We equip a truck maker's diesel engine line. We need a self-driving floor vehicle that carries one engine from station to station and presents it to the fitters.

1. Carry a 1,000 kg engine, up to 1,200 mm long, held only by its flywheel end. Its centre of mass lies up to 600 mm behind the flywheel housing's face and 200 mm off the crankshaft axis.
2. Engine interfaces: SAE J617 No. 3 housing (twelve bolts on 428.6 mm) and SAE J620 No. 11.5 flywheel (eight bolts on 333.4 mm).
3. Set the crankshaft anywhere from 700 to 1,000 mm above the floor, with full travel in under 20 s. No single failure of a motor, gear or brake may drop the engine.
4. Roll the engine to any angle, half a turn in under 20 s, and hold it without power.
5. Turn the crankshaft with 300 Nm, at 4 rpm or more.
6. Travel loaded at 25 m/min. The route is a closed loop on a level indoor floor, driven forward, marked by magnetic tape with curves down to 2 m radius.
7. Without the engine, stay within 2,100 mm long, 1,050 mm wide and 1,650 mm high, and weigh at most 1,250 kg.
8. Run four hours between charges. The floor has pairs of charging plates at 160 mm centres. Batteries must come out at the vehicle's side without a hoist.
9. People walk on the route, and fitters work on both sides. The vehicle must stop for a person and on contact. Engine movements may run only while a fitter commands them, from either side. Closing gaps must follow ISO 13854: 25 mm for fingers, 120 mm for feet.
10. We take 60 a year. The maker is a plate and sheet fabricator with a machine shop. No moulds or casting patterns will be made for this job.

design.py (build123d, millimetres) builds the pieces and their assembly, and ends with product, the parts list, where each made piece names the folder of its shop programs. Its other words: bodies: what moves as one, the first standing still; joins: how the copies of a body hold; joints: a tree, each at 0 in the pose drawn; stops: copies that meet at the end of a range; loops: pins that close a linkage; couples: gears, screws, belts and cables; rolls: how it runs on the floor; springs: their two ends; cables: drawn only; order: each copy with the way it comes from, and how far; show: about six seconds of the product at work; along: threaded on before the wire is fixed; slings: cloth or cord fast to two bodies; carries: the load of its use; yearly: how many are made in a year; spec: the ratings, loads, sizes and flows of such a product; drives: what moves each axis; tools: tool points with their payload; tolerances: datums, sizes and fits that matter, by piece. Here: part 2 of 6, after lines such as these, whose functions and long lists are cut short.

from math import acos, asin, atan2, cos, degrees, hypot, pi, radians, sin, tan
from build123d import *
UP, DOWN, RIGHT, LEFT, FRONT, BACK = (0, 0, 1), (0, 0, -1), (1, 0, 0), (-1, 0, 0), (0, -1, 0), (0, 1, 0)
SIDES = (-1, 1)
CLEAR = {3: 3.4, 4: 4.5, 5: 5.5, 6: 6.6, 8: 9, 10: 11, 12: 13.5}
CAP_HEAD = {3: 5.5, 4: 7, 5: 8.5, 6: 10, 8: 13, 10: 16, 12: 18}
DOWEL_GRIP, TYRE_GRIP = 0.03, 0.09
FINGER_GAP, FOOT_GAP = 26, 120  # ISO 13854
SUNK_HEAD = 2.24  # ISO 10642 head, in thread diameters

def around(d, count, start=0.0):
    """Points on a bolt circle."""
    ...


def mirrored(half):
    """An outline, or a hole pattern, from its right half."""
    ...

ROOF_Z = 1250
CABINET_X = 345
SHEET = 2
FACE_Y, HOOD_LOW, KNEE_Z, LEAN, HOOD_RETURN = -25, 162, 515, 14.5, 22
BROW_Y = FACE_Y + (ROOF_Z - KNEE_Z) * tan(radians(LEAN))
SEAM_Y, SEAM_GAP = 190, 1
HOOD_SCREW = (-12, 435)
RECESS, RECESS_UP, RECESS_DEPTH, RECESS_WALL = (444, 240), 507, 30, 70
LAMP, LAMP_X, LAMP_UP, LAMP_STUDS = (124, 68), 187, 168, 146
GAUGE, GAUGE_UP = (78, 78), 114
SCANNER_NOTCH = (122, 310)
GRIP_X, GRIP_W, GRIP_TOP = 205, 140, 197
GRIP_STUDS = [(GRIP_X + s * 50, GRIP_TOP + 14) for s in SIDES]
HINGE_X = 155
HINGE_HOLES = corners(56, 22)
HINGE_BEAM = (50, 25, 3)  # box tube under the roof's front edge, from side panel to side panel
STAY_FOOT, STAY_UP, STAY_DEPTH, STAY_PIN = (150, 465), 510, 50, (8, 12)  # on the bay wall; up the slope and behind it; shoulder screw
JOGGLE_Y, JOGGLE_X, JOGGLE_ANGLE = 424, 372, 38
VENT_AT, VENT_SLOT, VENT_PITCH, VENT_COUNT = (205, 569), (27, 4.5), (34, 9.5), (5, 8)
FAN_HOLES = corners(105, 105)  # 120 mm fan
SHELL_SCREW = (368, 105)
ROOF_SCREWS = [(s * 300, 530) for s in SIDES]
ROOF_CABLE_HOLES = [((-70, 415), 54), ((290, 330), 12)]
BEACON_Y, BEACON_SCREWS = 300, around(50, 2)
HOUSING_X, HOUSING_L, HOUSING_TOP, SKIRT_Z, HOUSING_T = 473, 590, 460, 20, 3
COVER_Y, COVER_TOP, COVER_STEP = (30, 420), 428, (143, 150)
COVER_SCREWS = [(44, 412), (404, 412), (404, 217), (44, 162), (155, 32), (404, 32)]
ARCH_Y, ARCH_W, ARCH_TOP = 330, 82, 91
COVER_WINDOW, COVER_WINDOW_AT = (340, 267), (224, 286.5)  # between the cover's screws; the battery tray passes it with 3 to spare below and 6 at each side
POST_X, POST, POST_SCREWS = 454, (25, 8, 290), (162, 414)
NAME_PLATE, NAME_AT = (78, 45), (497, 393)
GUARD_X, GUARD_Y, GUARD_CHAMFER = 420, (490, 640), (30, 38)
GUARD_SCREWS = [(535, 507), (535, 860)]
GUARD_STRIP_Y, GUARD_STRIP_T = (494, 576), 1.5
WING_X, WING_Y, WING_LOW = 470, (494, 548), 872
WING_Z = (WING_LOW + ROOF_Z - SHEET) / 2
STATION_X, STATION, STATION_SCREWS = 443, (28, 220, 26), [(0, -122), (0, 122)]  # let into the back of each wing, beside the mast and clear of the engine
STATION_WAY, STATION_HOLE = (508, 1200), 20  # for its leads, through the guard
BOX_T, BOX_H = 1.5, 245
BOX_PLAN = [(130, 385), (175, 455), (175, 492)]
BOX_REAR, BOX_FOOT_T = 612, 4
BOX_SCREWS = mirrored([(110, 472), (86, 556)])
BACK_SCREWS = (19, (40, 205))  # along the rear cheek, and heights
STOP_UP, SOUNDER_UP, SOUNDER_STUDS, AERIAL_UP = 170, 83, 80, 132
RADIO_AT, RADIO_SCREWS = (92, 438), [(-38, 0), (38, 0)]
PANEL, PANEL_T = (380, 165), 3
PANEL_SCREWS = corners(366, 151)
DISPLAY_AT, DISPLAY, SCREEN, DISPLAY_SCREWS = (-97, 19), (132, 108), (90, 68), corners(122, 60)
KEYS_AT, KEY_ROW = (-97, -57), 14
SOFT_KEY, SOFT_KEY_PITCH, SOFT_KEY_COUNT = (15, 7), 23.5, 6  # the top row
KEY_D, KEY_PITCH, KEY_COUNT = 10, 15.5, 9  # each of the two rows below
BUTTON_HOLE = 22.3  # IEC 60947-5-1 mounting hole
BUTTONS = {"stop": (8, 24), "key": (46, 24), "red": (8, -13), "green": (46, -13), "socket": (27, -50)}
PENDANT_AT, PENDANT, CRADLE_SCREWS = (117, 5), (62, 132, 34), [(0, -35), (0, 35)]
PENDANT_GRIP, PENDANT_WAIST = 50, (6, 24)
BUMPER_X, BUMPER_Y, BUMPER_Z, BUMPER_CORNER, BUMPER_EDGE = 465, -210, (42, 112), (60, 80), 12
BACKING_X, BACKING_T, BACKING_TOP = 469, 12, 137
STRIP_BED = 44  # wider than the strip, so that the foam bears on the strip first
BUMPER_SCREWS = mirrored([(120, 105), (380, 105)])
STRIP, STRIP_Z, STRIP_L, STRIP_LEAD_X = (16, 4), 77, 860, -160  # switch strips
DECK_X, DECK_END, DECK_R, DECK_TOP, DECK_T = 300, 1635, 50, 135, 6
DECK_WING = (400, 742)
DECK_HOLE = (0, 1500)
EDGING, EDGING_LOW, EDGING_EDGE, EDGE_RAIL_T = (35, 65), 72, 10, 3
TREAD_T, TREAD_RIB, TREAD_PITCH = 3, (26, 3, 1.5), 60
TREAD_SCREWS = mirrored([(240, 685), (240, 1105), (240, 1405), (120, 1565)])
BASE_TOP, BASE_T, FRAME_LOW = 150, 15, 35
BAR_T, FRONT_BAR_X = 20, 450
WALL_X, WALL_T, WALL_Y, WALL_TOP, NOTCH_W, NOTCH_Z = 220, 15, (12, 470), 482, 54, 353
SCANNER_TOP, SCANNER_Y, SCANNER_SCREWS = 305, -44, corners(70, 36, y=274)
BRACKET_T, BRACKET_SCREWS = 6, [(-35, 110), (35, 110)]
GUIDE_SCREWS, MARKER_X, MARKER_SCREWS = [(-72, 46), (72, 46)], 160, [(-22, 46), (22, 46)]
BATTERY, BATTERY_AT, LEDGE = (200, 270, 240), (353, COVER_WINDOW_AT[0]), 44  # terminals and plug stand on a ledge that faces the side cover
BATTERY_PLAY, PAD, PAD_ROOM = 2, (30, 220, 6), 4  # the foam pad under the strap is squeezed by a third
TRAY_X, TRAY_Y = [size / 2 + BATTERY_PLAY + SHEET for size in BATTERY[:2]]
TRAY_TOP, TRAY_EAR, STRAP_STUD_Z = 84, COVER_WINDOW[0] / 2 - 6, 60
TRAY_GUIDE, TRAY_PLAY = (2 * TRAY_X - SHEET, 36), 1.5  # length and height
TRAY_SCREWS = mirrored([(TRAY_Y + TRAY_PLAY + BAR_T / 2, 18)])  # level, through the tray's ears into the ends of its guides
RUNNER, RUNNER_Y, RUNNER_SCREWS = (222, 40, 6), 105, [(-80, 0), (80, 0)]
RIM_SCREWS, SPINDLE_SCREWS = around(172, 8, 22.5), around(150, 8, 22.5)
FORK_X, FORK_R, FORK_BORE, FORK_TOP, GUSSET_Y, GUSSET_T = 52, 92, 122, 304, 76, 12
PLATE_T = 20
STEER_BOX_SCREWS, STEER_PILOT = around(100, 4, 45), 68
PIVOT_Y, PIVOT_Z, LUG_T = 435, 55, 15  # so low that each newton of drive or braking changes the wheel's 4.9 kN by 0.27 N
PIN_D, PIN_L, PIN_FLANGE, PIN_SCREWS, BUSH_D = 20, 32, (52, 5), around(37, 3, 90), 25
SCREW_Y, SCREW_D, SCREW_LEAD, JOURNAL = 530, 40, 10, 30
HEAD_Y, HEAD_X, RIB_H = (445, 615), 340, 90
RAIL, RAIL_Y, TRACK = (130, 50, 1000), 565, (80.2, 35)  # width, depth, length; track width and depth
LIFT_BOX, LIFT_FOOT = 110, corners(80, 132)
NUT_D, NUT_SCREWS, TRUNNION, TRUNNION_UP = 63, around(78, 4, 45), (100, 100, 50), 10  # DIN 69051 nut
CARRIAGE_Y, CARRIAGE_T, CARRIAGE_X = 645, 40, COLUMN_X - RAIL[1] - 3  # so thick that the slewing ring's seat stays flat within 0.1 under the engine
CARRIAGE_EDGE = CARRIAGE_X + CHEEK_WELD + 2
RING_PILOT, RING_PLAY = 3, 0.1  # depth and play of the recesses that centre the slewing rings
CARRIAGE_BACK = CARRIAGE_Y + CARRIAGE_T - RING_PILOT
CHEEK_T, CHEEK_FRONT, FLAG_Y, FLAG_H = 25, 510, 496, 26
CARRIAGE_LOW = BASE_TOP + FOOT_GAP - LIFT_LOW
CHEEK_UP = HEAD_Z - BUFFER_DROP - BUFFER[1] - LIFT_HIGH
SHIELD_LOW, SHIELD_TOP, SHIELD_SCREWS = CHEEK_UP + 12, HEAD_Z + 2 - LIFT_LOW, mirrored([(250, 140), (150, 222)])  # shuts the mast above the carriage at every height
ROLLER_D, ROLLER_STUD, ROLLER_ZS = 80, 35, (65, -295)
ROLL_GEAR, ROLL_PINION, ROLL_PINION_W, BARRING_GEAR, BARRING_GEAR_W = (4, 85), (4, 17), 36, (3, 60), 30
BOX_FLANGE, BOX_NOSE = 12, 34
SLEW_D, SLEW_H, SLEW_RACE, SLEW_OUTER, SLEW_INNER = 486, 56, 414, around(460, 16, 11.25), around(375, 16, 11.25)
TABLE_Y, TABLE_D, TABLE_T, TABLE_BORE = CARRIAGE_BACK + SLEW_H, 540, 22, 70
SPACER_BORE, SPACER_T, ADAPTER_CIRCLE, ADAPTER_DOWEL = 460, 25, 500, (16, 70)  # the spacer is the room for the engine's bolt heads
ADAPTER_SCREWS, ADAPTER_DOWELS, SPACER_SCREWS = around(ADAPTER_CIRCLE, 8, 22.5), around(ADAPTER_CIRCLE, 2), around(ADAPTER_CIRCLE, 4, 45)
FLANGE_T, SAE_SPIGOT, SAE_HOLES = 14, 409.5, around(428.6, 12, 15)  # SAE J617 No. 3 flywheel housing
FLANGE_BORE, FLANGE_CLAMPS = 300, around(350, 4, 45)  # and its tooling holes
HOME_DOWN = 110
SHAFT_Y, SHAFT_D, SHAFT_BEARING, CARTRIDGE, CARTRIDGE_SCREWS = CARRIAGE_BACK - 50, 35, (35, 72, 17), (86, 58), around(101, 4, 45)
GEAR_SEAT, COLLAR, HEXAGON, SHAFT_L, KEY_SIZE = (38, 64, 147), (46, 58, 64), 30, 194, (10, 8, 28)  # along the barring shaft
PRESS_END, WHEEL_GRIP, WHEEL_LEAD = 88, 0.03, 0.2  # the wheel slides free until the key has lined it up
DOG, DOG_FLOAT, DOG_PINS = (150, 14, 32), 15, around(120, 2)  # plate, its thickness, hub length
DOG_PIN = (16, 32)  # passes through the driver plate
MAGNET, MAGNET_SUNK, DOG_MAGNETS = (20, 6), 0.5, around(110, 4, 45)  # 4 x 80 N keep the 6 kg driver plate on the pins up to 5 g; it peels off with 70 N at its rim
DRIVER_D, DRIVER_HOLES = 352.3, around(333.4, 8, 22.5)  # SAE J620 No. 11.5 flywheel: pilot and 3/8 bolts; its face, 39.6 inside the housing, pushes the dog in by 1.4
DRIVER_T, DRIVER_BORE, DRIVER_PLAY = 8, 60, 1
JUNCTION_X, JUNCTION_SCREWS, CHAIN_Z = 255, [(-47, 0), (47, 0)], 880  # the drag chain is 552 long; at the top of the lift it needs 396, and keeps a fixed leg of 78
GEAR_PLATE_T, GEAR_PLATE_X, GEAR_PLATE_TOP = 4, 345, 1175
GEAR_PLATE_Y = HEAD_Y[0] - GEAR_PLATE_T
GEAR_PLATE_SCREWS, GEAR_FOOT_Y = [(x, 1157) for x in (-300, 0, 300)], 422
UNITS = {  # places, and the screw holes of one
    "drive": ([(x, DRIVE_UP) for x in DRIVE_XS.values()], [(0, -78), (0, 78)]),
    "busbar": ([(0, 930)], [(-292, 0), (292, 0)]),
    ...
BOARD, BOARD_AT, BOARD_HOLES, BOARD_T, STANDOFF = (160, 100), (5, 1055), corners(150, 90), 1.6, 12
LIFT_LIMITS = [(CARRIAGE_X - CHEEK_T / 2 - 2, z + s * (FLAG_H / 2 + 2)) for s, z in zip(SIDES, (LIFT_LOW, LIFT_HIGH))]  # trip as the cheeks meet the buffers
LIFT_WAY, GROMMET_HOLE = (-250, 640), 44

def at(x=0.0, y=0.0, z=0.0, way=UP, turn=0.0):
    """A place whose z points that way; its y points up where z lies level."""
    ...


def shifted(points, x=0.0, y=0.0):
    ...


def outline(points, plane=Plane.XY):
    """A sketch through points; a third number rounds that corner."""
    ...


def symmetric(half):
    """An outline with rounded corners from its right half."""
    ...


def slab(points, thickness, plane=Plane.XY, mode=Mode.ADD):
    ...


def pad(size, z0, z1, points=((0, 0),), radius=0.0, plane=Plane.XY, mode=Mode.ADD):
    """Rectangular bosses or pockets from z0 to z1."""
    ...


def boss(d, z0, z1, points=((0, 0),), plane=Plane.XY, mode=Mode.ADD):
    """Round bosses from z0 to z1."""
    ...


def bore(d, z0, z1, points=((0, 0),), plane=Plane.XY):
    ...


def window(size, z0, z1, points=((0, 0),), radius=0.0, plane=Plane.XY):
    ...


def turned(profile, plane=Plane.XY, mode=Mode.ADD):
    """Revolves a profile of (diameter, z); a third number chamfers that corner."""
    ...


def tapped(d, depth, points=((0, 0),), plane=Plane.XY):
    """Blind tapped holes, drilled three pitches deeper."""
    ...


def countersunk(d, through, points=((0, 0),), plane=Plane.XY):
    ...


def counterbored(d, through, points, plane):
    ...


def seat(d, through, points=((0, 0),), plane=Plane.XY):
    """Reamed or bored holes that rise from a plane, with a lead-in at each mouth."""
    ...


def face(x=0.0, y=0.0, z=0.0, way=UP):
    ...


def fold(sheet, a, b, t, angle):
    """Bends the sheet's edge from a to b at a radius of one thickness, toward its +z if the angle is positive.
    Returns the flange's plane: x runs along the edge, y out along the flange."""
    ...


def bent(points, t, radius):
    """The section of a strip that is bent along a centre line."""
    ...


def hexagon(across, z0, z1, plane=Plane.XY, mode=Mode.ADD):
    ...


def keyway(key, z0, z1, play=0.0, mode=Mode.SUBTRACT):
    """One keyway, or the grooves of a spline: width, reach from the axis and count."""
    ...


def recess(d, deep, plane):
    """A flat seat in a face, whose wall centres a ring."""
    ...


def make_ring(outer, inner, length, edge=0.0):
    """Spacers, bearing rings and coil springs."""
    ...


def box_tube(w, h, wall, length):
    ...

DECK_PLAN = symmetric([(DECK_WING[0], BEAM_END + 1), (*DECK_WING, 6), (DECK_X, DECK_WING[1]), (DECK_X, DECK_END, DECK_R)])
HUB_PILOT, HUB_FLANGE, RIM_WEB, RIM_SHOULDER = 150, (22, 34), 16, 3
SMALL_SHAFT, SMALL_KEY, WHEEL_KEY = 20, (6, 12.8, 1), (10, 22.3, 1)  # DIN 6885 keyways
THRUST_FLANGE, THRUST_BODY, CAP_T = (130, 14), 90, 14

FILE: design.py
def make_mast_shield():
    """Rises with the carriage, a finger's gap behind the head plate."""
    t, x, top, lip = SHEET, CARRIAGE_EDGE - 2 * SHEET, SHIELD_TOP - 2 * SHEET, 26
    low = SHIELD_LOW + 12
    with BuildPart() as part:
        slab(symmetric([(x, SHIELD_LOW, 4), (x, top)]), t)
        bore(CLEAR[8], 0, t, SHIELD_SCREWS)
        slab([(-x, 0), (x, 0), (x, lip, 4), (-x, lip, 4)], t, fold(Plane.XY, (-x, top), (x, top), t, 90))
        for s in SIDES:
            slab([(-s * low, 0), (-s * top, 0), (-s * top, lip, 4), (-s * low, lip, 4)], t, fold(Plane.XY, *[(s * x, low), (s * x, top)][::-s], t, 90))
    return part.part


def make_cheek():
    nose = FLAG_H / 2
    with BuildPart() as part:
        slab([(CARRIAGE_Y, CHEEK_UP), (CHEEK_FRONT, CHEEK_UP, 20), (CHEEK_FRONT, nose), (FLAG_Y, nose), (FLAG_Y, -nose), (CHEEK_FRONT, -nose),  # the nose trips the limit switches
              (CHEEK_FRONT, CARRIAGE_LOW, 20), (CARRIAGE_Y, CARRIAGE_LOW)], CHEEK_T)
        seat(ROLLER_STUD, CHEEK_T, [(RAIL_Y, z) for z in ROLLER_ZS])
    return part.part


def make_nut_bracket():
    with BuildPart() as part:
        slab([(CARRIAGE_Y, 60), (SCREW_Y - 34, TRUNNION_UP + 36, 20), (SCREW_Y - 34, TRUNNION_UP - 36, 15), (CARRIAGE_Y - 25, -190), (CARRIAGE_Y, -190)], LUG_T)
        seat(PIN_D, LUG_T, [(SCREW_Y, TRUNNION_UP)])
        bore(5, 0, LUG_T, shifted(PIN_SCREWS, SCREW_Y, TRUNNION_UP))
    return part.part


def make_trunnion_block():
    half = TRUNNION[2] / 2
    with BuildPart() as part:
        pad(TRUNNION, -half, half)
        seat(NUT_D, TRUNNION[2], plane=Plane.XY.offset(-half))
        seat(PIN_D + 0.05, TRUNNION[0], plane=Plane.YZ.offset(-TRUNNION[0] / 2))
        tapped(8, 20, NUT_SCREWS, face(z=-half, way=DOWN))
    return part.part


def make_turntable():
    """The floor of its recess, z = 0, lies on the gear ring."""
    with BuildPart() as part:
        boss(TABLE_D, -RING_PILOT, TABLE_T)
        recess(SLEW_RACE, RING_PILOT, face(z=-RING_PILOT, way=DOWN))
        bore(TABLE_BORE, 0, TABLE_T)
        counterbored(12, TABLE_T, SLEW_INNER, face(z=TABLE_T))
        bore(12, -RING_PILOT, TABLE_T, ADAPTER_SCREWS)
        bore(8, -RING_PILOT, TABLE_T, SPACER_SCREWS)
        seat(ADAPTER_DOWEL[0] - DOWEL_GRIP, TABLE_T + RING_PILOT, ADAPTER_DOWELS, Plane.XY.offset(-RING_PILOT))
        bore(16, 0, TABLE_T, [(0, -HOME_DOWN)])  # target of the home switch
    return part.part


def make_spacer_ring():
    with BuildPart() as part:
        boss(TABLE_D, 0, SPACER_T)
        bore(SPACER_BORE, 0, SPACER_T)
        bore(CLEAR[12], 0, SPACER_T, ADAPTER_SCREWS)
        bore(ADAPTER_DOWEL[0] + 0.5, 0, SPACER_T, ADAPTER_DOWELS)
        countersunk(8, SPACER_T, SPACER_SCREWS, face(z=SPACER_T))
    return part.part


def make_engine_flange():
    with BuildPart() as part:
        turned([(FLANGE_BORE, 0), (TABLE_D, 0), (TABLE_D, FLANGE_T), (SAE_SPIGOT, FLANGE_T), (SAE_SPIGOT, PLATE_T, 1), (FLANGE_BORE, PLATE_T)])
        bore(CLEAR[10], 0, FLANGE_T, SAE_HOLES)
        bore(CLEAR[12], 0, FLANGE_T, ADAPTER_SCREWS)
        seat(ADAPTER_DOWEL[0] + 0.1, FLANGE_T, ADAPTER_DOWELS)
        bore(CLEAR[8], 0, PLATE_T, FLANGE_CLAMPS)
    return part.part


def make_barring_housing():
    (body, long), fit, deep = CARTRIDGE, SHAFT_BEARING[1], SHAFT_BEARING[2]
    flange = CARRIAGE_BACK - SHAFT_Y
    with BuildPart() as part:
        turned([(fit, 0, 0.5), (body - 0.14, 0, 1), (body - 0.14, flange), (118, flange, 0.5), (118, long, 0.5), (fit, long, 0.5), (fit, long - deep), (64, long - deep), (64, deep), (fit, deep)])
        countersunk(6, long - flange, CARTRIDGE_SCREWS, face(z=long))
    return part.part


def make_shaft_spacer():
    return make_ring(43, SHAFT_D + 0.3, CARTRIDGE[1] - 2 * SHAFT_BEARING[2], 0.3)


KEY_AT = GEAR_SEAT[1] + BARRING_GEAR_W / 2 + 1


def make_barring_shaft():
    fit, free, collar = GEAR_SEAT[0] + WHEEL_GRIP, GEAR_SEAT[0] - WHEEL_LEAD, COLLAR[0]
    with BuildPart() as part:
        turned([(0, 0), (SHAFT_D + 0.01, 0, 1), (SHAFT_D + 0.01, COLLAR[1]), (collar, COLLAR[1], 0.5), (collar, COLLAR[2], 0.5), (fit, COLLAR[2]),
                (fit, PRESS_END), (free, PRESS_END + 1), (free, GEAR_SEAT[2], 0.5), (0, GEAR_SEAT[2])])
        hexagon(HEXAGON - 0.1, GEAR_SEAT[2], SHAFT_L)
        with BuildSketch(Plane.YZ.offset(GEAR_SEAT[0] / 2 - 5)):
            with Locations((0, KEY_AT)):
                SlotOverall(KEY_SIZE[2], KEY_SIZE[0], rotation=90)
        extrude(amount=6, mode=Mode.SUBTRACT)
        tapped(8, 18, plane=face(z=SHAFT_L))
        tapped(8, 18, plane=face(way=DOWN))
    return part.part


def make_dog_plate():
    wide, thick, long = DOG
    with BuildPart() as part:
        turned([(0, 0), (56, 0, 1), (56, long - thick), (wide, long - thick, 1), (wide, long, 1), (0, long)])
        hexagon(HEXAGON, 0, long, mode=Mode.SUBTRACT)
        seat(DOG_PIN[0] - DOWEL_GRIP, thick, DOG_PINS, Plane.XY.offset(long - thick))
        bore(4, long - thick, long, DOG_MAGNETS)
    return part.part


def make_driver_plate():
    """Bolts into the flywheel's pilot and goes with the engine; the dog's pins spring into it. Between engines the pins carry it and the dog's magnets keep it on."""
    with BuildPart() as part:
        boss(DRIVER_D, 0, DRIVER_T)
        bore(DRIVER_BORE, 0, DRIVER_T)
        bore(DOG_PIN[0] + DRIVER_PLAY, 0, DRIVER_T, DOG_PINS)
        bore(CLEAR[10], 0, DRIVER_T, DRIVER_HOLES)
    return part.part


# ---------------------------------------------------------------- cabinet

SLOPE = at(0, FACE_Y, KNEE_Z, FRONT) * Rot(-LEAN, 0, 0)  # outside of the leaning face, y up the slope from the knee
KNEE_BACK = 2 * SHEET * tan(radians(LEAN / 2))
BROW_BACK = 2 * SHEET * tan(radians(45 - LEAN / 2))
SLOPE_L = (ROOF_Z - KNEE_Z) / cos(radians(LEAN))
RECESS_FLOOR = SLOPE * Pos(0, RECESS_UP, -RECESS_DEPTH)
PANEL_FACE = RECESS_FLOOR * Pos(0, 0, PANEL_T)
HINGE_PLACES = [at(s * HINGE_X, SEAM_Y + SEAM_GAP / 2, ROOF_Z) for s in SIDES]
HINGE_POINTS = [p for s in SIDES for p in shifted(HINGE_HOLES, s * HINGE_X, SEAM_Y + SEAM_GAP / 2)]
ROOF_HINGE_POINTS = [p for p in HINGE_POINTS if p[1] > SEAM_Y]
HINGE_BEAM_L, HINGE_BEAM_Y = 2 * (CABINET_X - SHEET), SEAM_Y + 2 * SEAM_GAP + HINGE_BEAM[0] / 2
LAMP_STUD_POINTS = mirrored([(LAMP_X + s * LAMP_STUDS / 2, LAMP_UP) for s in SIDES])
CLINCH_HOLE = {4: 5.4, 5: 6.4}


def make_hood():
    """Its origin lies at the middle of the knee."""
    t, x = SHEET, CABINET_X - 2 * SHEET
    low, knee, lip = HOOD_LOW - KNEE_Z, -KNEE_BACK, HOOD_RETURN - 2 * SHEET
    long, wedge = SLOPE_L - KNEE_BACK - BROW_BACK, HOOD_RETURN * tan(radians(LEAN / 2))
    notch, grip = SCANNER_NOTCH[0] / 2, (GRIP_X - GRIP_W / 2, GRIP_X + GRIP_W / 2)
    apron = face(y=t, way=FRONT)
    with BuildPart() as part:
        slab([(-x, low), (-notch, low), (-notch, SCANNER_NOTCH[1] - KNEE_Z, 3), (notch, SCANNER_NOTCH[1] - KNEE_Z, 3), (notch, low),
              (grip[0], low), (grip[0] + 4, GRIP_TOP - KNEE_Z, 18), (grip[1] - 4, GRIP_TOP - KNEE_Z, 18), (grip[1], low), (x, low), (x, knee), (-x, knee)], t, apron)
        bore(4, 0, t, shifted(GRIP_STUDS, y=-KNEE_Z), apron)
        slope = fold(apron, (-x, knee), (x, knee), t, -LEAN)
        slab([(-x, 0), (x, 0), (x, long), (-x, long)], t, slope)
        window(RECESS, 0, t, [(0, RECESS_UP - KNEE_BACK)], 10, slope)
        window((LAMP[0] + 1, LAMP[1] + 1), 0, t, mirrored([(LAMP_X, LAMP_UP - KNEE_BACK)]), 9, slope)
        window((46, 46), 0, t, [(0, GAUGE_UP - KNEE_BACK)], 2, slope)
        bore(4, 0, t, shifted(LAMP_STUD_POINTS, y=-KNEE_BACK), slope)
        brow = fold(slope, (-x, long), (x, long), t, LEAN - 90)
        start = BROW_Y + BROW_BACK
        slab([(-x, 0), (x, 0), (x, SEAM_Y - start), (-x, SEAM_Y - start)], t, brow)
        bore(CLINCH_HOLE[4], 0, t, [(u, v - start) for u, v in HINGE_POINTS if v < SEAM_Y], brow)
        for s in SIDES:
            lower = fold(apron, *[(s * x, low), (s * x, knee - wedge)][::-s], t, -90)
            slab([(-s * low, 0), (-s * (knee - wedge), 0), (-s * (knee - wedge), lip), (-s * low, lip)], t, lower)
            bore(CLEAR[5], 0, t, [(-s * (HOOD_SCREW[1] - KNEE_Z), HOOD_SCREW[0] - FACE_Y - 2 * t)], lower)
            upper = fold(slope, *[(s * x, wedge), (s * x, long - 1)][::-s], t, -90)
            slab([(-s * wedge, 0), (-s * (long - 1), 0), (-s * (long - 1 + lip * tan(radians(LEAN))), lip), (-s * wedge, lip)], t, upper)
    return part.part


def make_stay_lug():
    with BuildPart() as part:
        slab([(-30, 0), (-12, SHEET - STAY_DEPTH - 12, 10), (12, SHEET - STAY_DEPTH - 12, 10), (30, 0)], 6)
        bore(6, 0, 6, [(0, SHEET - STAY_DEPTH)])
    return part.part


def make_recess_tray():
    """The floor's face is z = 0; the walls rise to the back of the hood."""
    t, lean = SHEET, radians(RECESS_WALL)
    wall = (RECESS_DEPTH - t - t * (1 - cos(lean))) / sin(lean)
    spread = wall * cos(lean)
    x, y = [size / 2 + 0.5 - spread - t * sin(lean) for size in RECESS]
    floor = Plane.XY.offset(-t)
    with BuildPart() as part:
        pad((2 * x, 2 * y), -t, 0)
        window((PANEL[0] - 34, PANEL[1] - 8), -t, 0, radius=4)
        bore(CLINCH_HOLE[4], -t, 0, PANEL_SCREWS)
        for a, b, half in [((-x, y), (x, y), x), ((x, y), (x, -y), y), ((x, -y), (-x, -y), x), ((-x, -y), (-x, y), y)]:
            slab([(-half, 0), (half, 0), (half + spread + 1.5, wall), (-half - spread - 1.5, wall)], t, fold(floor, a, b, t, RECESS_WALL))
    return part.part


def make_side_panel(side):
    t, turn = SHEET, radians(JOGGLE_ANGLE)
    low, top, set_back = HOUSING_TOP - HOUSING_T + t, ROOF_Z - t, HOOD_RETURN + SEAM_GAP
    knee = KNEE_Z - set_back * tan(radians(LEAN / 2))
    front = FACE_Y + set_back
    slant = (JOGGLE_X - CABINET_X - 3 * t * (1 - cos(turn))) / sin(turn)
    tail = GUARD_Y[0] - 0.5 - JOGGLE_Y - 3 * t * sin(turn) - slant * cos(turn)
    rise = (HOUSING_TOP + 0.5, top)
    with BuildPart() as part:
        slab([(front, low), (JOGGLE_Y, low), (JOGGLE_Y, top), (front + (top - knee) * tan(radians(LEAN)), top), (front, knee)], t, Plane.YZ)
        with BuildSketch(Plane.YZ):
            with Locations(VENT_AT), GridLocations(*VENT_PITCH, *VENT_COUNT):
                SlotOverall(*VENT_SLOT)
        extrude(amount=t, mode=Mode.SUBTRACT)
        if side < 0:
            bore(4, 0, t, shifted(FAN_HOLES, *VENT_AT), Plane.YZ)
        out = fold(Plane.YZ, (JOGGLE_Y, rise[1]), (JOGGLE_Y, rise[0]), t, JOGGLE_ANGLE)
        slab([(-rise[1], 0), (-rise[0], 0), (-rise[0], slant), (-rise[1], slant)], t, out)
        back = fold(out, (-rise[1], slant), (-rise[0], slant), t, -JOGGLE_ANGLE)
        slab([(-rise[1], 0), (-rise[0], 0), (-rise[0], tail), (-rise[1], tail)], t, back)
        foot = fold(Plane.YZ, (JOGGLE_Y - 10, low), (20, low), t, 90)
        slab([(10 - JOGGLE_Y, 0), (-20, 0), (-20, 34, 3), (10 - JOGGLE_Y, 34, 3)], t, foot)
        bore(CLINCH_HOLE[5], 0, t, [(-SHELL_SCREW[1], SHELL_SCREW[0] - CABINET_X - t)], foot)
        if side < 0:
            mirror(about=Plane.YZ, mode=Mode.REPLACE)
    return part.part


def make_left_side_panel():
    return make_side_panel(-1)


def make_right_side_panel():
    return make_side_panel(1)


def make_roof():
    flare, chamfered = JOGGLE_Y + (JOGGLE_X - CABINET_X) / tan(radians(JOGGLE_ANGLE)), GUARD_Y[1] - GUARD_CHAMFER[0]
    with BuildPart() as part:
        slab(symmetric([(CABINET_X, SEAM_Y + SEAM_GAP), (CABINET_X, JOGGLE_Y + 1), (JOGGLE_X, flare + 1), (JOGGLE_X, GUARD_Y[0]), (GUARD_X, GUARD_Y[0], 3), (GUARD_X, WING_Y[0]),
                        (WING_X, WING_Y[0], 4), (WING_X, WING_Y[1], 4), (GUARD_X, WING_Y[1]), (GUARD_X, chamfered), (HEAD_X, HEAD_Y[1])]), SHEET)
        bore(THRUST_FLANGE[0] + 6, 0, SHEET, [(0, SCREW_Y)])
        bore(CLEAR[10], 0, SHEET, ROOF_SCREWS)
        bore(CLEAR[6], 0, SHEET, BOX_SCREWS + shifted(RADIO_SCREWS, *RADIO_AT))
        bore(CLEAR[5], 0, SHEET, shifted(BEACON_SCREWS, y=BEACON_Y))
        bore(CLEAR[4], 0, SHEET, ROOF_HINGE_POINTS)
        for place, d in ROOF_CABLE_HOLES:
            bore(d, 0, SHEET, [place])
    return part.part


def make_hinge_beam():
    """Takes the hinges' screws, and leads the pull of hood and gas spring into the side panels."""
    _, high, wall = HINGE_BEAM
    with BuildPart() as part:
        box_tube(*HINGE_BEAM, HINGE_BEAM_L)
        bore(4, high / 2 - wall, high / 2, [(HINGE_BEAM_Y - y, x) for x, y in ROOF_HINGE_POINTS], face(way=BACK))
    return part.part


def make_guard(side):
    t = SHEET
    front, back, low, top = GUARD_Y[0] + 2 * t, GUARD_Y[1] - 2 * t, HOUSING_TOP + 0.5, ROOF_Z - t
    shoulder, root = top - GUARD_CHAMFER[1], GUARD_X - 2 * t
    with BuildPart() as part:
        slab([(front, low), (back, low), (back, shoulder), (GUARD_Y[1] - GUARD_CHAMFER[0], top), (front, top)], t, Plane.YZ)
        bore(CLEAR[6], 0, t, GUARD_SCREWS, Plane.YZ)
        bore(STATION_HOLE, 0, t, [STATION_WAY], Plane.YZ)
        slab([(low, 0), (top, 0), (top, root - JOGGLE_X + 4), (low, root - JOGGLE_X + 4)], t, fold(Plane.YZ, (front, low), (front, top), t, -90))
        lip = root - CARRIAGE_EDGE - FINGER_GAP
        slab([(-shoulder, 0), (-low, 0), (-low, lip), (-shoulder, lip)], t, fold(Plane.YZ, (back, shoulder), (back, low), t, -90))
        if side < 0:
            mirror(about=Plane.YZ, mode=Mode.REPLACE)
    return part.part


def make_left_guard():
    return make_guard(-1)


def make_right_guard():
    return make_guard(1)


def make_guard_strip():
    """Lies under the guard's two screws, from the housing up to the wing."""
    (front, back), low, top, t = GUARD_STRIP_Y, HOUSING_TOP + 1, WING_LOW - 1, GUARD_STRIP_T
    with BuildPart() as part:
        slab([(front, low, 2), (back, low, 2), (back, top, 2), (front, top, 2)], t)
        bore(CLEAR[6], 0, t, GUARD_SCREWS)
    return part.part


def make_guard_wing():
    """A pan about its middle, with the station's window toward +x; the left one stands upside down."""
    t = SHEET
    half, end, leg = (WING_Y[1] - WING_Y[0]) / 2 - 2 * t, WING_Z - WING_LOW, WING_X - GUARD_X - 2 * t
    long, station = end - 2 * t, WING_X - 2 * t - STATION_X
    with BuildPart() as part:
        pad((2 * half, 2 * long), 0, t)
        for s in SIDES:
            side = fold(Plane.XY, (s * half, s * long), (s * half, -s * long), t, -90)
            slab(mirrored([(long, 0), (long, t), (end, t), (end, leg)]), t, side)
            slab([(-half, 0), (half, 0), (half, leg), (-half, leg)], t, fold(Plane.XY, (-s * half, s * long), (s * half, s * long), t, -90))
        window((STATION[1] + 1, STATION[0] + 1), 0, t, [(0, station)], 3, side)
        bore(CLINCH_HOLE[4], 0, t, [(v, station) for _, v in STATION_SCREWS], side)
    return part.part


def arch(t, plane=Plane.XY):
    window((ARCH_W, 2 * ARCH_TOP), 0, t, [(ARCH_Y, 0)], ARCH_W / 2 - 3, plane)

def make_housing(side):
    t = HOUSING_T
    front, back, top, root = 2 * t, HOUSING_L - 2 * t, HOUSING_TOP - 2 * t, HOUSING_X - 2 * t
    inner, under, beside = root - CABINET_X, HOUSING_TOP - t - 0.6, root - GUARD_X + 1
    with BuildPart() as part:
        slab([(front, SKIRT_Z), (back, SKIRT_Z), (back, top), (front, top)], t, Plane.YZ)
        window(COVER_WINDOW, 0, t, [COVER_WINDOW_AT], 6, Plane.YZ)
        arch(t, Plane.YZ)
        bore(CLINCH_HOLE[5], 0, t, COVER_SCREWS, Plane.YZ)
        lid = fold(Plane.YZ, (front, top), (back, top), t, -90)
        slab([(front, 0), (back, 0), (back, t), (HOUSING_L, t), (HOUSING_L, beside), (GUARD_Y[0], beside), (GUARD_Y[0], inner - 2.5), (0, inner - 2.5), (0, t), (front, t)], t, lid)
        bore(CLEAR[5], 0, t, [(SHELL_SCREW[1], root - SHELL_SCREW[0])], lid)
        nose = fold(Plane.YZ, (front, SKIRT_Z), (front, top), t, -90)
        slab([(SKIRT_Z, 0), (top, 0), (under, t), (under, inner - 1), (BASE_TOP + 1, inner - 1), (BASE_TOP + 1, 14), (SKIRT_Z, 14)], t, nose)
        window((220, 66), 0, t, [(290, 68)], 8, nose)
        bore(CLEAR[5], 0, t, [(z, root - POST_X) for z in POST_SCREWS], nose)
        tab = fold(nose, (HOOD_LOW + 3, inner - 1), (top - 4, inner - 1), t, 90)
        slab([(HOOD_LOW + 3, 0), (top - 4, 0), (top - 4, 17), (HOOD_LOW + 3, 17)], t, tab)
        bore(CLINCH_HOLE[5], 0, t, [(HOOD_SCREW[1], -HOOD_SCREW[0] - t)], tab)
        tail = fold(Plane.YZ, (back, top), (back, BASE_TOP + 1), t, -90)
        slab([(-top, 0), (-BASE_TOP - 1, 0), (-BASE_TOP - 1, beside), (-under, beside), (-under, t)], t, tail)
        bore(CLEAR[5], 0, t, [(-z, root - POST_X) for z in POST_SCREWS], tail)
        if side < 0:
            mirror(about=Plane.YZ, mode=Mode.REPLACE)
    return part.part


def make_left_housing():
    return make_housing(-1)


def make_right_housing():
    return make_housing(1)


def make_side_cover():
    (front, back), (step_y, step_z) = COVER_Y, COVER_STEP
    with BuildPart() as part:
        slab([(front, step_z, 2), (step_y, step_z), (step_y, SKIRT_Z), (back, SKIRT_Z), (back, COVER_TOP, 2), (front, COVER_TOP, 2)], SHEET)
        arch(SHEET)
        bore(CLEAR[5], 0, SHEET, COVER_SCREWS)
    return part.part


def make_front_cover():
    inner, outer = CABINET_X + 4 - POST_X, HOUSING_X - 6 - POST_X
    with BuildPart() as part:
        slab([(inner, COVER_STEP[1], 2), (outer, COVER_STEP[1], 2), (outer, COVER_TOP, 2), (inner, COVER_TOP, 2)], SHEET, Plane.XY.offset(-SHEET / 2))
        bore(CLEAR[5], -SHEET / 2, SHEET / 2, [(0, z) for z in POST_SCREWS])
    return part.part


def make_name_plate():
    with BuildPart() as part:
        pad(NAME_PLATE, 0, 1, radius=2)
    return part.part


def make_hand_pocket():
    """Closes the hood's lifting notch from behind; z points into the cabinet."""
    high, deep, middle = GRIP_TOP - HOOD_LOW, 22, (GRIP_TOP + HOOD_LOW) / 2
    with BuildPart() as part:
        pad((GRIP_W + 8, high + 24), 0, 3, [(0, middle + 12)], 3)
        pad((GRIP_W + 8, high + 4), 0, deep, [(0, middle + 2)], 3)
        window((GRIP_W + 2, high + 11), 0, deep - 3, [(0, middle - 4.5)], 2)
        bore(CLEAR[4], 0, 3, shifted(GRIP_STUDS, -GRIP_X))
    return part.part


# ---------------------------------------------------------------- top box

BOX_FRONT = BOX_PLAN[0][1]
BOX_CHEEK = degrees(atan2(BOX_PLAN[1][1] - BOX_FRONT, BOX_PLAN[1][0] - BOX_PLAN[0][0]))
BOX_RETURN = 32


def box_side(side, a, b, along, z):
    """A place on the outside of the wall between two corners of the plan; its z points outward, its y up."""
    run = (Vector(*b) - Vector(*a)).normalized()
    x, y, _ = Vector(*a) + run * along
    out = Vector(side * run.Y, -run.X, 0)
    return Location(Plane((side * x, y, z), Vector(UP).cross(out), out))


def box_plan(inset):
    """The right half of the plan, moved inward."""
    (x0, y0), (x1, y1), (_, y2) = BOX_PLAN
    front, cheek, rear = tan(radians(BOX_CHEEK / 2)), tan(radians(45 - BOX_CHEEK / 2)), tan(radians(22.5))
    return [(x0 - inset * front, y0 + inset), (x1 - inset, y1 + inset * cheek), (x1 - inset, y2 - inset * rear), (x1 - BOX_REAR + y2 - inset * rear, BOX_REAR - inset)]


AERIAL_PLACES = [box_side(s, *BOX_PLAN[:2], 38, AERIAL_UP) for s in SIDES]
BACK_PLACES = [box_side(s, *box_plan(0)[2:], BACK_SCREWS[0], z) for s in SIDES for z in BACK_SCREWS[1]]


def make_box_wall():
    line = box_plan(BOX_T / 2)
    end = (line[2][0] - BOX_RETURN * cos(radians(45)), line[2][1] + BOX_RETURN * sin(radians(45)))
    front = face(y=BOX_FRONT + BOX_T, way=FRONT)
    with BuildPart() as part:
        extrude(bent(mirrored([end, *line[2::-1]]), BOX_T, 3), BOX_H - BOX_T, dir=UP)
        bore(BUTTON_HOLE, 0, BOX_T, [(0, STOP_UP)], front)
        bore(4, 0, BOX_T, mirrored([(SOUNDER_STUDS / 2, SOUNDER_UP)]), front)
        with BuildSketch(front):
            with Locations((0, SOUNDER_UP)), GridLocations(30, 11, 2, 5):
                SlotOverall(24, 4.5)
        extrude(amount=BOX_T, mode=Mode.SUBTRACT)
        for place in AERIAL_PLACES:
            bore(8.3, -BOX_T, 0, plane=Plane(place))
        for place in BACK_PLACES:
            bore(CLINCH_HOLE[4], -BOX_T, 0, plane=Plane(place))
    return part.part


def make_box_back():
    line = box_plan(-BOX_T / 2)
    start = (line[2][0] - 6 * cos(radians(45)), line[2][1] + 6 * sin(radians(45)))
    with BuildPart() as part:
        extrude(bent(mirrored([start, line[3]]), BOX_T, 3), BOX_H - BOX_T - 0.5, dir=UP)
        for place in BACK_PLACES:
            bore(CLEAR[4], 0, BOX_T, plane=Plane(place))
    return part.part


def make_box_lid():
    with BuildPart() as part:
        slab(symmetric([(*p, 4.5) for p in box_plan(0)]), BOX_T)
    return part.part


def make_box_foot():
    with BuildPart() as part:
        slab(symmetric([(*p, 3) for p in box_plan(BOX_T)]), BOX_FOOT_T)
        bore(THRUST_FLANGE[0] + 6, 0, BOX_FOOT_T, [(0, SCREW_Y)])
        bore(GROMMET_HOLE, 0, BOX_FOOT_T, [ROOF_CABLE_HOLES[0][0]])
        bore(CLEAR[6], 0, BOX_FOOT_T, BOX_SCREWS)
        bore(4, 0, BOX_FOOT_T, shifted(RADIO_SCREWS, *RADIO_AT))
    return part.part


# ---------------------------------------------------------------- control plate

SOFT_KEYS = [(SOFT_KEY_PITCH * (k - (SOFT_KEY_COUNT - 1) / 2), KEY_ROW) for k in range(SOFT_KEY_COUNT)]
ROUND_KEYS = [(KEY_PITCH * (k - (KEY_COUNT - 1) / 2), y) for k in range(KEY_COUNT) for y in (0, -KEY_ROW)]
KEYPAD_STUDS = [(-72, 3), (72, 3)]


def make_control_plate():
    with BuildPart() as part:
        pad(PANEL, -PANEL_T, 0, radius=2)
        window((DISPLAY[0] - 22, DISPLAY[1] - 14), -PANEL_T, 0, [DISPLAY_AT], 2)
        window((SOFT_KEY[0] + 0.6, SOFT_KEY[1] + 0.6), -PANEL_T, 0, shifted(SOFT_KEYS, *KEYS_AT), 1.5)
        bore(KEY_D + 0.6, -PANEL_T, 0, shifted(ROUND_KEYS, *KEYS_AT))
        bore(BUTTON_HOLE, -PANEL_T, 0, BUTTONS.values())
        bore(CLEAR[4], -PANEL_T, 0, PANEL_SCREWS + shifted(DISPLAY_SCREWS, *DISPLAY_AT))
        bore(3, -PANEL_T, 0, shifted(CRADLE_SCREWS, *PENDANT_AT) + shifted(KEYPAD_STUDS, *KEYS_AT))
    return part.part


CRADLE_WALL = 4


def pendant_plan(grow=0.0, more=0.0):
    """A wide head over a narrow grip; so much larger at the sides and foot, and so much taller."""
    head, grip, half = PENDANT[0] / 2 + grow, PENDANT_GRIP / 2 + grow, PENDANT[1] / 2
    return symmetric([(grip, -half - grow, 5.5 + grow), (grip, PENDANT_WAIST[0] - grow / 6, 15), (head, PENDANT_WAIST[1] - grow / 6, 15), (head, half + more, 5.5)])


def make_pendant_cradle():
    """A pocket that is open upward; the pendant drops in behind the lips at its foot."""
    wide, high, deep = PENDANT
    w = CRADLE_WALL
    with BuildPart() as part:
        slab(pendant_plan(w), deep + w + 2.6)
        slab(pendant_plan(0.3, 10), deep + 0.6, Plane((0, 0.3, w)), Mode.SUBTRACT)
        window((PENDANT_GRIP - 5, high + 10), w, deep + w + 3, [(0, 8)], 5)
        window((wide + 20, high), deep + w - 2, deep + w + 3, [(0, 25)])
        window((wide + 20, 60), w + 18, deep + w, [(0, high / 2 - 20)])  # the head stands free, to be gripped
        window((18, 20), w + 6, deep + w + 3, [(0, -high / 2)])  # way for the cord
        countersunk(3, w, CRADLE_SCREWS, face(z=w))
    return part.part


# ---------------------------------------------------------------- bumper, edging and tread


def make_bumper():
    cut_x, cut_y = BUMPER_CORNER
    with BuildPart() as part:
        slab(symmetric([(BUMPER_X, -BACKING_T), (BUMPER_X, BUMPER_Y + cut_y, 60), (BUMPER_X - cut_x, BUMPER_Y, 60)]), BUMPER_Z[1] - BUMPER_Z[0])
        fillet([e for e in part.edges().filter_by(Axis.Z, reverse=True) if e.center().Y < -BACKING_T - 1], BUMPER_EDGE)
    return part.part


def make_bumper_backing():
    """Its top shuts the slit under the hood."""
    side, notch, top = CABINET_X - 6, SCANNER_NOTCH[0] / 2 - 5, HOOD_LOW - 2
    with BuildPart() as part:
        slab(symmetric([(BACKING_X, BUMPER_Z[0]), (BACKING_X, BACKING_TOP), (side, BACKING_TOP), (side, top, 4), (notch, top, 4), (notch, top - 10)]), BACKING_T)
        window((STRIP_L + 20, STRIP_BED), BACKING_T - STRIP[1], BACKING_T, [(0, STRIP_Z)], 6.5)
        bore(8, 0, BACKING_T, BUMPER_SCREWS)
        bore(12, 0, BACKING_T, [(STRIP_LEAD_X, STRIP_Z)])
    return part.part


SIDE_EDGING_L, REAR_EDGING_L = DECK_END - DECK_R - DECK_WING[1] - 1, 2 * (DECK_X - DECK_R)
CHAMBER = (STRIP[1] + 1, 22)  # holds the switch strip, which the foam meets after 1
EDGING_SECTION = [(0, -EDGING[1] / 2), (EDGING[0], -EDGING[1] / 2, EDGING_EDGE), (EDGING[0], EDGING[1] / 2, EDGING_EDGE), (0, EDGING[1] / 2)]


def make_edging(length):
    with BuildPart() as part:
        slab(EDGING_SECTION, length, Plane.XY.offset(-length / 2))
        window(CHAMBER, -length / 2, length / 2, [(CHAMBER[0] / 2, 0)])
    return part.part


def make_side_edging():
    return make_edging(SIDE_EDGING_L)


def make_rear_edging():
    return make_edging(REAR_EDGING_L)


def make_corner_edging():
    with BuildPart() as part:
        revolve(outline([(p[0] + DECK_R, *p[1:]) for p in EDGING_SECTION], Plane.XZ), Axis.Z, 90)
        bore(2 * (DECK_R + CHAMBER[0]), -CHAMBER[1] / 2, CHAMBER[1] / 2)
    return part.part


def make_rear_strip():
    """Runs round both corners."""
    x, y = DECK_X + STRIP[1] / 2, DECK_END + STRIP[1] / 2
    with BuildPart() as part:
        extrude(bent(mirrored([(x, DECK_END - DECK_R - 15), (x, y)]), STRIP[1], DECK_R), STRIP[0] / 2, both=True)
    return part.part


def tread_ribs():
    """Middle and angle of each raised bar of the chequer pattern."""
    step, ribs = TREAD_PITCH / 2, []
    for row in range(1, 32):  # the apron stands where the first row would
        for column in range(-9, 10):
            x, y = column * step, TREAD_SCREWS[0][1] - step / 2 + row * step
            free = all(hypot(x - u, y - v) > 26 for u, v in [*TREAD_SCREWS, DECK_HOLE])
            if (row + column) % 2 == 0 and free:
                ribs.append((x, y, 45 if row % 2 else -45))
    return ribs


def make_tread_plate():
    long, wide, high = TREAD_RIB
    with BuildPart(mode=Mode.PRIVATE) as rib:
        Wedge(long + 2 * high, high, wide + 2 * high, high, high, long + high, wide + high, rotation=(90, 0, 0), align=(Align.CENTER, Align.MIN, Align.CENTER))
    with BuildPart() as part:
        slab(DECK_PLAN, TREAD_T)
        countersunk(4, TREAD_T, TREAD_SCREWS, face(z=TREAD_T))
        bore(26, 0, TREAD_T, [DECK_HOLE])
        for z, mode in ((TREAD_T, Mode.ADD), (0, Mode.SUBTRACT)):
            add([at(x, y, z, turn=angle) * rib.part for x, y, angle in tread_ribs()], mode=mode, clean=False)
    return part.part


# ---------------------------------------------------------------- carriers of the electrics

STRAP_W = 30


def make_battery_tray():
    """A pan that draws out toward +x, through the side cover's opening and onto a trolley."""
    t, x, y = SHEET, TRAY_X - 2 * SHEET, TRAY_Y - 2 * SHEET
    wall = TRAY_TOP - 2 * t
    with BuildPart() as part:
        pad((2 * x, 2 * y), 0, t)
        front = fold(Plane.XY, (x, y), (x, -y), t, 90)
        slab(symmetric([(y, 0), (y, t), (TRAY_EAR, t, 4), (TRAY_EAR, 30, 4), (TRAY_Y, 30), (TRAY_Y, wall, 4)]), t, front)
        bore(CLEAR[8], 0, t, shifted(TRAY_SCREWS, y=-2 * t), front)
        slab(symmetric([(y, 0), (y, wall, 4)]), t, fold(Plane.XY, (-x, -y), (-x, y), t, 90))
        for s in SIDES:
            side = fold(Plane.XY, (-s * x, s * y), (s * x, s * y), t, 90)
            slab(symmetric([(x, 0), (x, wall, 4)]), t, side)
            bore(6, 0, t, [(0, STRAP_STUD_Z - 2 * t)], side)
    return part.part


def make_tray_guide():
    with BuildPart() as part:
        pad(TRAY_GUIDE, -BAR_T / 2, BAR_T / 2, [(0, TRAY_GUIDE[1] / 2)])
        tapped(8, 18, plane=face(TRAY_GUIDE[0] / 2, RUNNER[2] + TRAY_SCREWS[0][1], way=RIGHT))
    return part.part


def make_tray_runner():
    with BuildPart() as part:
        pad(RUNNER, 0, RUNNER[2], radius=4)
        countersunk(5, RUNNER[2], RUNNER_SCREWS, face(z=RUNNER[2]))
    return part.part


def make_tray_handle():
    with BuildPart() as part:
        pad((124, 68), 0, 1.5, radius=6)
        pad((112, 54), 0, 6, [(0, -2)], 12)
        window((102, 41), 1.5, 6, [(0, -3.5)], 7)
    return part.part


def make_battery_strap():
    """Its slotted legs drop over studs in the tray's sides, and are clamped with the pad squeezed."""
    t = SHEET
    leg, top = TRAY_Y + t / 2, t + BATTERY[2] + PAD_ROOM + t / 2
    with BuildPart() as part:
        extrude(Plane.YZ * bent(mirrored([(leg, STRAP_STUD_Z - 16), (leg, top)]), t, t), STRAP_W / 2, both=True)
        with BuildSketch(Plane.XZ):
            with Locations((0, STRAP_STUD_Z - 8)):
                SlotCenterToCenter(20, CLEAR[6], rotation=90)
        extrude(amount=leg + t, both=True, mode=Mode.SUBTRACT)
    return part.part


def make_sensor_bracket():
    with BuildPart() as part:
        slab(symmetric([(85, 32, 4), (85, 62, 4), (50, 75), (50, SCANNER_TOP - 2, 6)]), BRACKET_T)
        bore(CLEAR[8], 0, BRACKET_T, BRACKET_SCREWS)
        bore(CLEAR[5], 0, BRACKET_T, GUIDE_SCREWS + SCANNER_SCREWS)
    return part.part


UNIT_SCREWS = [p for places, holes in UNITS.values() for place in places for p in shifted(holes, *place)]


def make_electrical_plate():
    t, low = GEAR_PLATE_T, WALL_TOP + 2 * GEAR_PLATE_T
    foot_x = WALL_X + WALL_T / 2
    with BuildPart() as part:
        slab(symmetric([(GEAR_PLATE_X, low, 5), (GEAR_PLATE_X, GEAR_PLATE_TOP, 5)]), t)
        bore(CLEAR[6], 0, t, GEAR_PLATE_SCREWS)
        bore(4, 0, t, UNIT_SCREWS)
        bore(4, 0, t, shifted(JUNCTION_SCREWS, JUNCTION_X, CHAIN_Z))
        bore(4.2, 0, t, shifted(BOARD_HOLES, *BOARD_AT))
        bore(12, 0, t, LIFT_LIMITS)
        bore(GROMMET_HOLE, 0, t, [LIFT_WAY, (JUNCTION_X, CHAIN_Z)])
        for s in SIDES:
            foot = fold(Plane.XY, (s * foot_x + 16, low), (s * foot_x - 16, low), t, 90)
            slab([(-s * foot_x - 16, 0), (-s * foot_x + 16, 0), (-s * foot_x + 16, 30, 4), (-s * foot_x - 16, 30, 4)], t, foot)
            bore(CLEAR[6], 0, t, [(-s * foot_x, GEAR_PLATE_Y - t - GEAR_FOOT_Y)], foot)
    return part.part


def make_io_board():
    with BuildPart() as part:
        pad(BOARD, 0, BOARD_T)
        bore(3.2, 0, BOARD_T, BOARD_HOLES)
    return part.part


# ---------------------------------------------------------------- standard parts


def make_screw(standard, d, length):
    socket = {3: 2, 4: 2.5, 5: 3, 6: 4, 8: 5, 10: 6, 12: 8}[d]
    tip = [(d, -length + 0.12 * min(d, 5)), (d - 0.24 * min(d, 5), -length), (0, -length)]
    with BuildPart() as part:
        if standard == "ISO4762":
            top = d
            turned([(0, top), (CAP_HEAD[d], top, d / 10), (CAP_HEAD[d], 0), (d, 0), *tip])
        elif standard == "ISO7380":
            top, wide = 0.55 * d, (1.9 if d < 6 else 1.75) * d
            turned([(0, top), (0.75 * d, top), (0.72 * wide, 0.72 * top), (0.91 * wide, 0.4 * top), (wide, 0.15 * top), (wide, 0), (d, 0), *tip])
        else:
            top = 0
            turned([(0, 0), (SUNK_HEAD * d, 0), (d, -0.62 * d), *tip])
        hexagon(socket, top - 0.35 * d, top, mode=Mode.SUBTRACT)
    return part.part


def make_nut(across, d, high):
    with BuildPart() as part:
        hexagon(across, 0, high)
        bore(d, 0, high)
    return part.part


def make_bridge_nut():
    with BuildPart() as part:
        hexagon(13, 0, 6.8)
        turned([(0, 6.8), (12.2, 6.8), (10.4, 9.2), (0, 9.2)])
        bore(8, 0, 9.2)
    return part.part


def make_rod(d, length):
    with BuildPart() as part:
        turned([(0, 0), (d, 0), (d, -length, 0.6), (0, -length)])
    return part.part


def make_set_screw(d, length):
    with BuildPart() as part:
        add(make_rod(d, length))
        hexagon(d / 2, -0.9 * d, 0, mode=Mode.SUBTRACT)
    return part.part


def make_dowel(d, length):
    with BuildPart() as part:
        turned([(0, 0), (d, 0, d / 10), (d, length, d / 10), (0, length)])
    return part.part


def make_shoulder_screw(d, long):
    """ISO 7379; its shoulder bears on z = 0."""
    with BuildPart() as part:
        turned([(0, -11), (6, -11, 0.6), (6, 0), (d - 0.03, 0), (d - 0.03, long), (13, long), (13, long + 5.5, 0.5), (0, long + 5.5)])
        hexagon(4, long + 2, long + 5.5, mode=Mode.SUBTRACT)
    return part.part


def make_stud(length, d=4):
    with BuildPart() as part:
        turned([(0, 0), (d, 0), (d, length, 0.45), (0, length)])
    return part.part


def make_clinch_nut(d):
    wide = {4: 7.9, 5: 8.7}[d]
    with BuildPart() as part:
        turned([(d, -0.9), (CLINCH_HOLE[d], -0.9), (CLINCH_HOLE[d], 0), (wide, 0), (wide, 2), (d, 2)])
    return part.part


def make_bearing(size, race):
    inner, outer, wide = size
    rings = []
    for d, play in ((inner, 0), (outer, 0.1)):
        with BuildPart() as part:
            rib = [(race + play + out, wide / 2 + s * (2 + play / 2)) for out, s in ((0, -1), (3, -1), (3, 1), (0, 1))]
            turned([(d, wide, 0.3), (d, 0, 0.3), (race + play, 0), *rib, (race + play, wide)])
        rings.append(part.part)
    return rings


def make_locknut():
    with BuildPart() as part:
        turned([(JOURNAL, 0), (45, 0, 2), (45, 7, 0.5), (JOURNAL, 7)])
        window((5, 5), 0, 7, around(45, 4))
    return part.part


def make_pot_magnet():
    with BuildPart() as part:
        boss(MAGNET[0], 0, MAGNET[1])
        countersunk(4, MAGNET[1], plane=face(z=MAGNET[1] - MAGNET_SUNK))
        bore(4 * SUNK_HEAD, MAGNET[1] - MAGNET_SUNK, MAGNET[1])
    return part.part


def make_key():
    with BuildPart() as part:
        with BuildSketch():
            SlotOverall(KEY_SIZE[2] - 0.1, KEY_SIZE[0], rotation=90)
        extrude(amount=KEY_SIZE[1])
    return part.part


# ---------------------------------------------------------------- gearmotors, to catalogue sizes

MOTORS = {"steer": (60, 85, 0), "lift": (80, 110, 35), "rollover": (80, 85, 35), "barring": (60, 85, 0)}  # frame, stator, brake
ENCODER_L, PLUG_OUT, MOTOR_SHAFT, KEY_PLAY = 28, 14, 14, 0.4


def make_stator(frame, length):
    with BuildPart() as part:
        pad((frame, frame), 0, length)
        chamfer(part.edges().filter_by(Axis.Z), frame / 9)
        pad((frame, frame), 0, 8, radius=4)
        boss(20, 0, frame / 2 + PLUG_OUT, [(0, length - 16)], Plane.YZ)  # power plug
        bore(0.55 * frame + 1, 10, length - 8)
        bore(MOTOR_SHAFT + 0.1, 0, length)
    return part.part


def make_rotor(frame, length, brake, reach):
    stack, end = 0.55 * frame, length + brake + 10
    with BuildPart() as part:
        turned([(0, -reach), (MOTOR_SHAFT, -reach, 1), (MOTOR_SHAFT, 10.2), (stack, 10.2), (stack, length - 8.2), (MOTOR_SHAFT, length - 8.2), (MOTOR_SHAFT, end), (0, end)])
    return part.part


def make_brake(frame, length):
    with BuildPart() as part:
        turned([(MOTOR_SHAFT + 0.4, 0), (frame - 4, 0), (frame - 4, 9), (frame - 10, 9), (frame - 10, 13), (frame - 4, 13), (frame - 4, length, 1), (MOTOR_SHAFT + 0.4, length)])
    return part.part


def make_encoder(frame):
    with BuildPart() as part:
        turned([(0, 11), (MOTOR_SHAFT + 0.4, 11), (MOTOR_SHAFT + 0.4, 0), (frame - 8, 0), (frame - 8, ENCODER_L, 3), (0, ENCODER_L)])
        boss(14, frame / 2 - 8, frame / 2 + PLUG_OUT, [(0, ENCODER_L / 2)], Plane.YZ)
    return part.part


def make_output(shaft, shoulder, length, key, wheel, deep):
    """A gearbox's keyed output shaft with its last wheel; the mounting face is z = 0."""
    d, hub = shaft - 0.02, shaft + 8
    with BuildPart() as part:
        turned([(0, -deep), (hub, -deep), (hub, -26), (wheel, -26), (wheel, -14), (hub, -14), (hub, shoulder), (d, shoulder), (d, shoulder + length, 1), (0, shoulder + length)])
        keyway(key, shoulder + 3, shoulder + length - 3, KEY_PLAY, Mode.ADD)
        bore(8, shoulder + length - 20, shoulder + length)
        bore(MOTOR_SHAFT + 0.4, -deep, 12 - deep)
    return part.part


def output_room(shaft, wheel, deep):
    hub = shaft + 8.1
    turned([(0, -deep - 0.1), (hub, -deep - 0.1), (hub, -26.1), (wheel + 1, -26.1), (wheel + 1, -13.9), (hub, -13.9), (hub, BOX_NOSE), (0, BOX_NOSE)], mode=Mode.SUBTRACT)


STEER_BOX_L = 100


def make_steer_gearbox():
    with BuildPart() as part:
        pad((90, 90), -10, 0, radius=8)
        turned([(0, 5), (STEER_PILOT - 0.05, 5, 1), (STEER_PILOT - 0.05, 0), (70, 0), (70, -60), (64, -60), (64, 10 - STEER_BOX_L), (0, 10 - STEER_BOX_L)])
        pad((64, 64), -STEER_BOX_L, 10 - STEER_BOX_L, radius=4)
        output_room(SMALL_SHAFT, 56, 50)
        bore(MOTOR_SHAFT + 0.4, -STEER_BOX_L, -50)
        bore(CLEAR[6], -10, 0, STEER_BOX_SCREWS)
    return part.part


def make_angle_gearbox(size, stage, frame, pilot, shaft, screw, holes, foot=False):
    """Bevel head with its output along z; the planetary stages and the motor lie toward -y. It stands on a foot, or hangs by a flange."""
    middle, nose = face(z=-size / 2, way=FRONT), 3 if foot else BOX_NOSE
    with BuildPart() as part:
        pad((size, size), -size, 0, radius=10)
        turned([(0, 0), (pilot - 0.05, 0), (pilot - 0.05, nose, 1), (0, nose)])
        boss(frame, size / 2, size / 2 + stage - 10, plane=middle)
        pad((frame + 4, frame + 4), size / 2 + stage - 10, size / 2 + stage, radius=4, plane=middle)
        if foot:
            pad((156, size), -size, 12 - size, radius=8)
            bore(CLEAR[10], -size, 12 - size, [(y, x) for x, y in LIFT_FOOT])
            bore(screw, -2 * screw - 2, 0, holes)
        else:
            pad((size, 2 * holes[-1][1] + 2.4 * screw), -BOX_FLANGE, 0, radius=6)
            bore(CLEAR[screw], -BOX_FLANGE, 0, holes)
        output_room(shaft, size - 24, size - 16)
        bore(MOTOR_SHAFT + 0.4, 0, size / 2 + stage, plane=middle)
    return part.part


def angle_motor(gearbox, size, stage, turn):
    return gearbox * at(0, -size / 2 - stage, -size / 2, FRONT, turn)


HUB_MOTOR, HUB_BRAKE, HUB_END = (120, 138), (84, 166), 186  # diameter and outer end along the axle
TAPER, TAPER_ZS = (80, 110, 20), (-12, 12)  # 32916


def make_hub_spindle():
    with BuildPart() as part:
        turned([(MOTOR_SHAFT + 0.4, -14), (TAPER[0], -14), (TAPER[0], 40), (174, 40, 1), (174, FORK_X), (MOTOR_SHAFT + 0.4, FORK_X)])
        bore(10, 40, FORK_X, SPINDLE_SCREWS)
    return part.part


def make_hub_output():
    with BuildPart() as part:
        turned([(0, -50), (HUB_PILOT, -50, 3), (HUB_PILOT, HUB_FLANGE[0]), (190, HUB_FLANGE[0]), (190, HUB_FLANGE[1]), (HUB_PILOT, HUB_FLANGE[1]), (HUB_PILOT, 39),
                (TAPER[1], 39), (TAPER[1], -12), (100, -12), (100, -15), (0, -15)])
        bore(8, *HUB_FLANGE, RIM_SCREWS)
        bore(MOTOR_SHAFT + 0.4, -40, -15)
    return part.part


def make_traction_stator():
    (d, end), start = HUB_MOTOR, FORK_X
    fins = [p for z in range(80, end - 8, 10) for p in ((d, z), (d - 8, z), (d - 8, z + 4), (d, z + 4))]
    with BuildPart() as part:
        turned([(MOTOR_SHAFT + 0.1, start), (FORK_BORE - 0.06, start), (FORK_BORE - 0.06, start + PLATE_T, 0.5), (d, start + PLATE_T), *fins, (d, end, 2), (MOTOR_SHAFT + 0.1, end),
                (MOTOR_SHAFT + 0.1, end - 8), (71, end - 8), (71, start + 8), (MOTOR_SHAFT + 0.1, start + 8)])
    return part.part


def make_traction_rotor():
    first, last, end = FORK_X + 8.2, HUB_MOTOR[1] - 8.2, HUB_BRAKE[1] + 8
    with BuildPart() as part:
        turned([(0, -39), (MOTOR_SHAFT, -39), (MOTOR_SHAFT, first), (70, first), (70, last), (MOTOR_SHAFT, last), (MOTOR_SHAFT, end), (0, end)])
    return part.part


HUB_PLUGS = {"power": (11, 152, 56), "encoder": (-11, 176, 46)}  # across, along the axle, and up


def make_traction_brake():
    across, along, up = HUB_PLUGS["power"]
    with BuildPart() as part:
        turned([(MOTOR_SHAFT + 0.4, HUB_MOTOR[1]), (HUB_BRAKE[0], HUB_MOTOR[1]), (*HUB_BRAKE, 2), (MOTOR_SHAFT + 0.4, HUB_BRAKE[1])])
        boss(18, 30, up, [(-across, along)], face(way=BACK))
        pad((20, 8), along - 4, along + 4, [(-49, 0)])  # release lever
    return part.part


def make_traction_encoder():
    across, along, up = HUB_PLUGS["encoder"]
    with BuildPart() as part:
        turned([(0, HUB_END - 10), (MOTOR_SHAFT + 0.4, HUB_END - 10), (MOTOR_SHAFT + 0.4, HUB_BRAKE[1]), (64, HUB_BRAKE[1]), (64, HUB_END, 3), (0, HUB_END)])
        boss(14, 20, up, [(-across, along)], face(way=BACK))
    return part.part


# ---------------------------------------------------------------- slewing rings, screw, rollers and castors


def race(d, high, play):
    return [(d + play, high / 2 - 5 - play / 2), (d + 8 + play, high / 2 - 5 - play / 2), (d + 8 + play, high / 2 + 5 + play / 2), (d + play, high / 2 + 5 + play / 2)]


SLEW_STEP, THREAD_DEEP = 9, 27
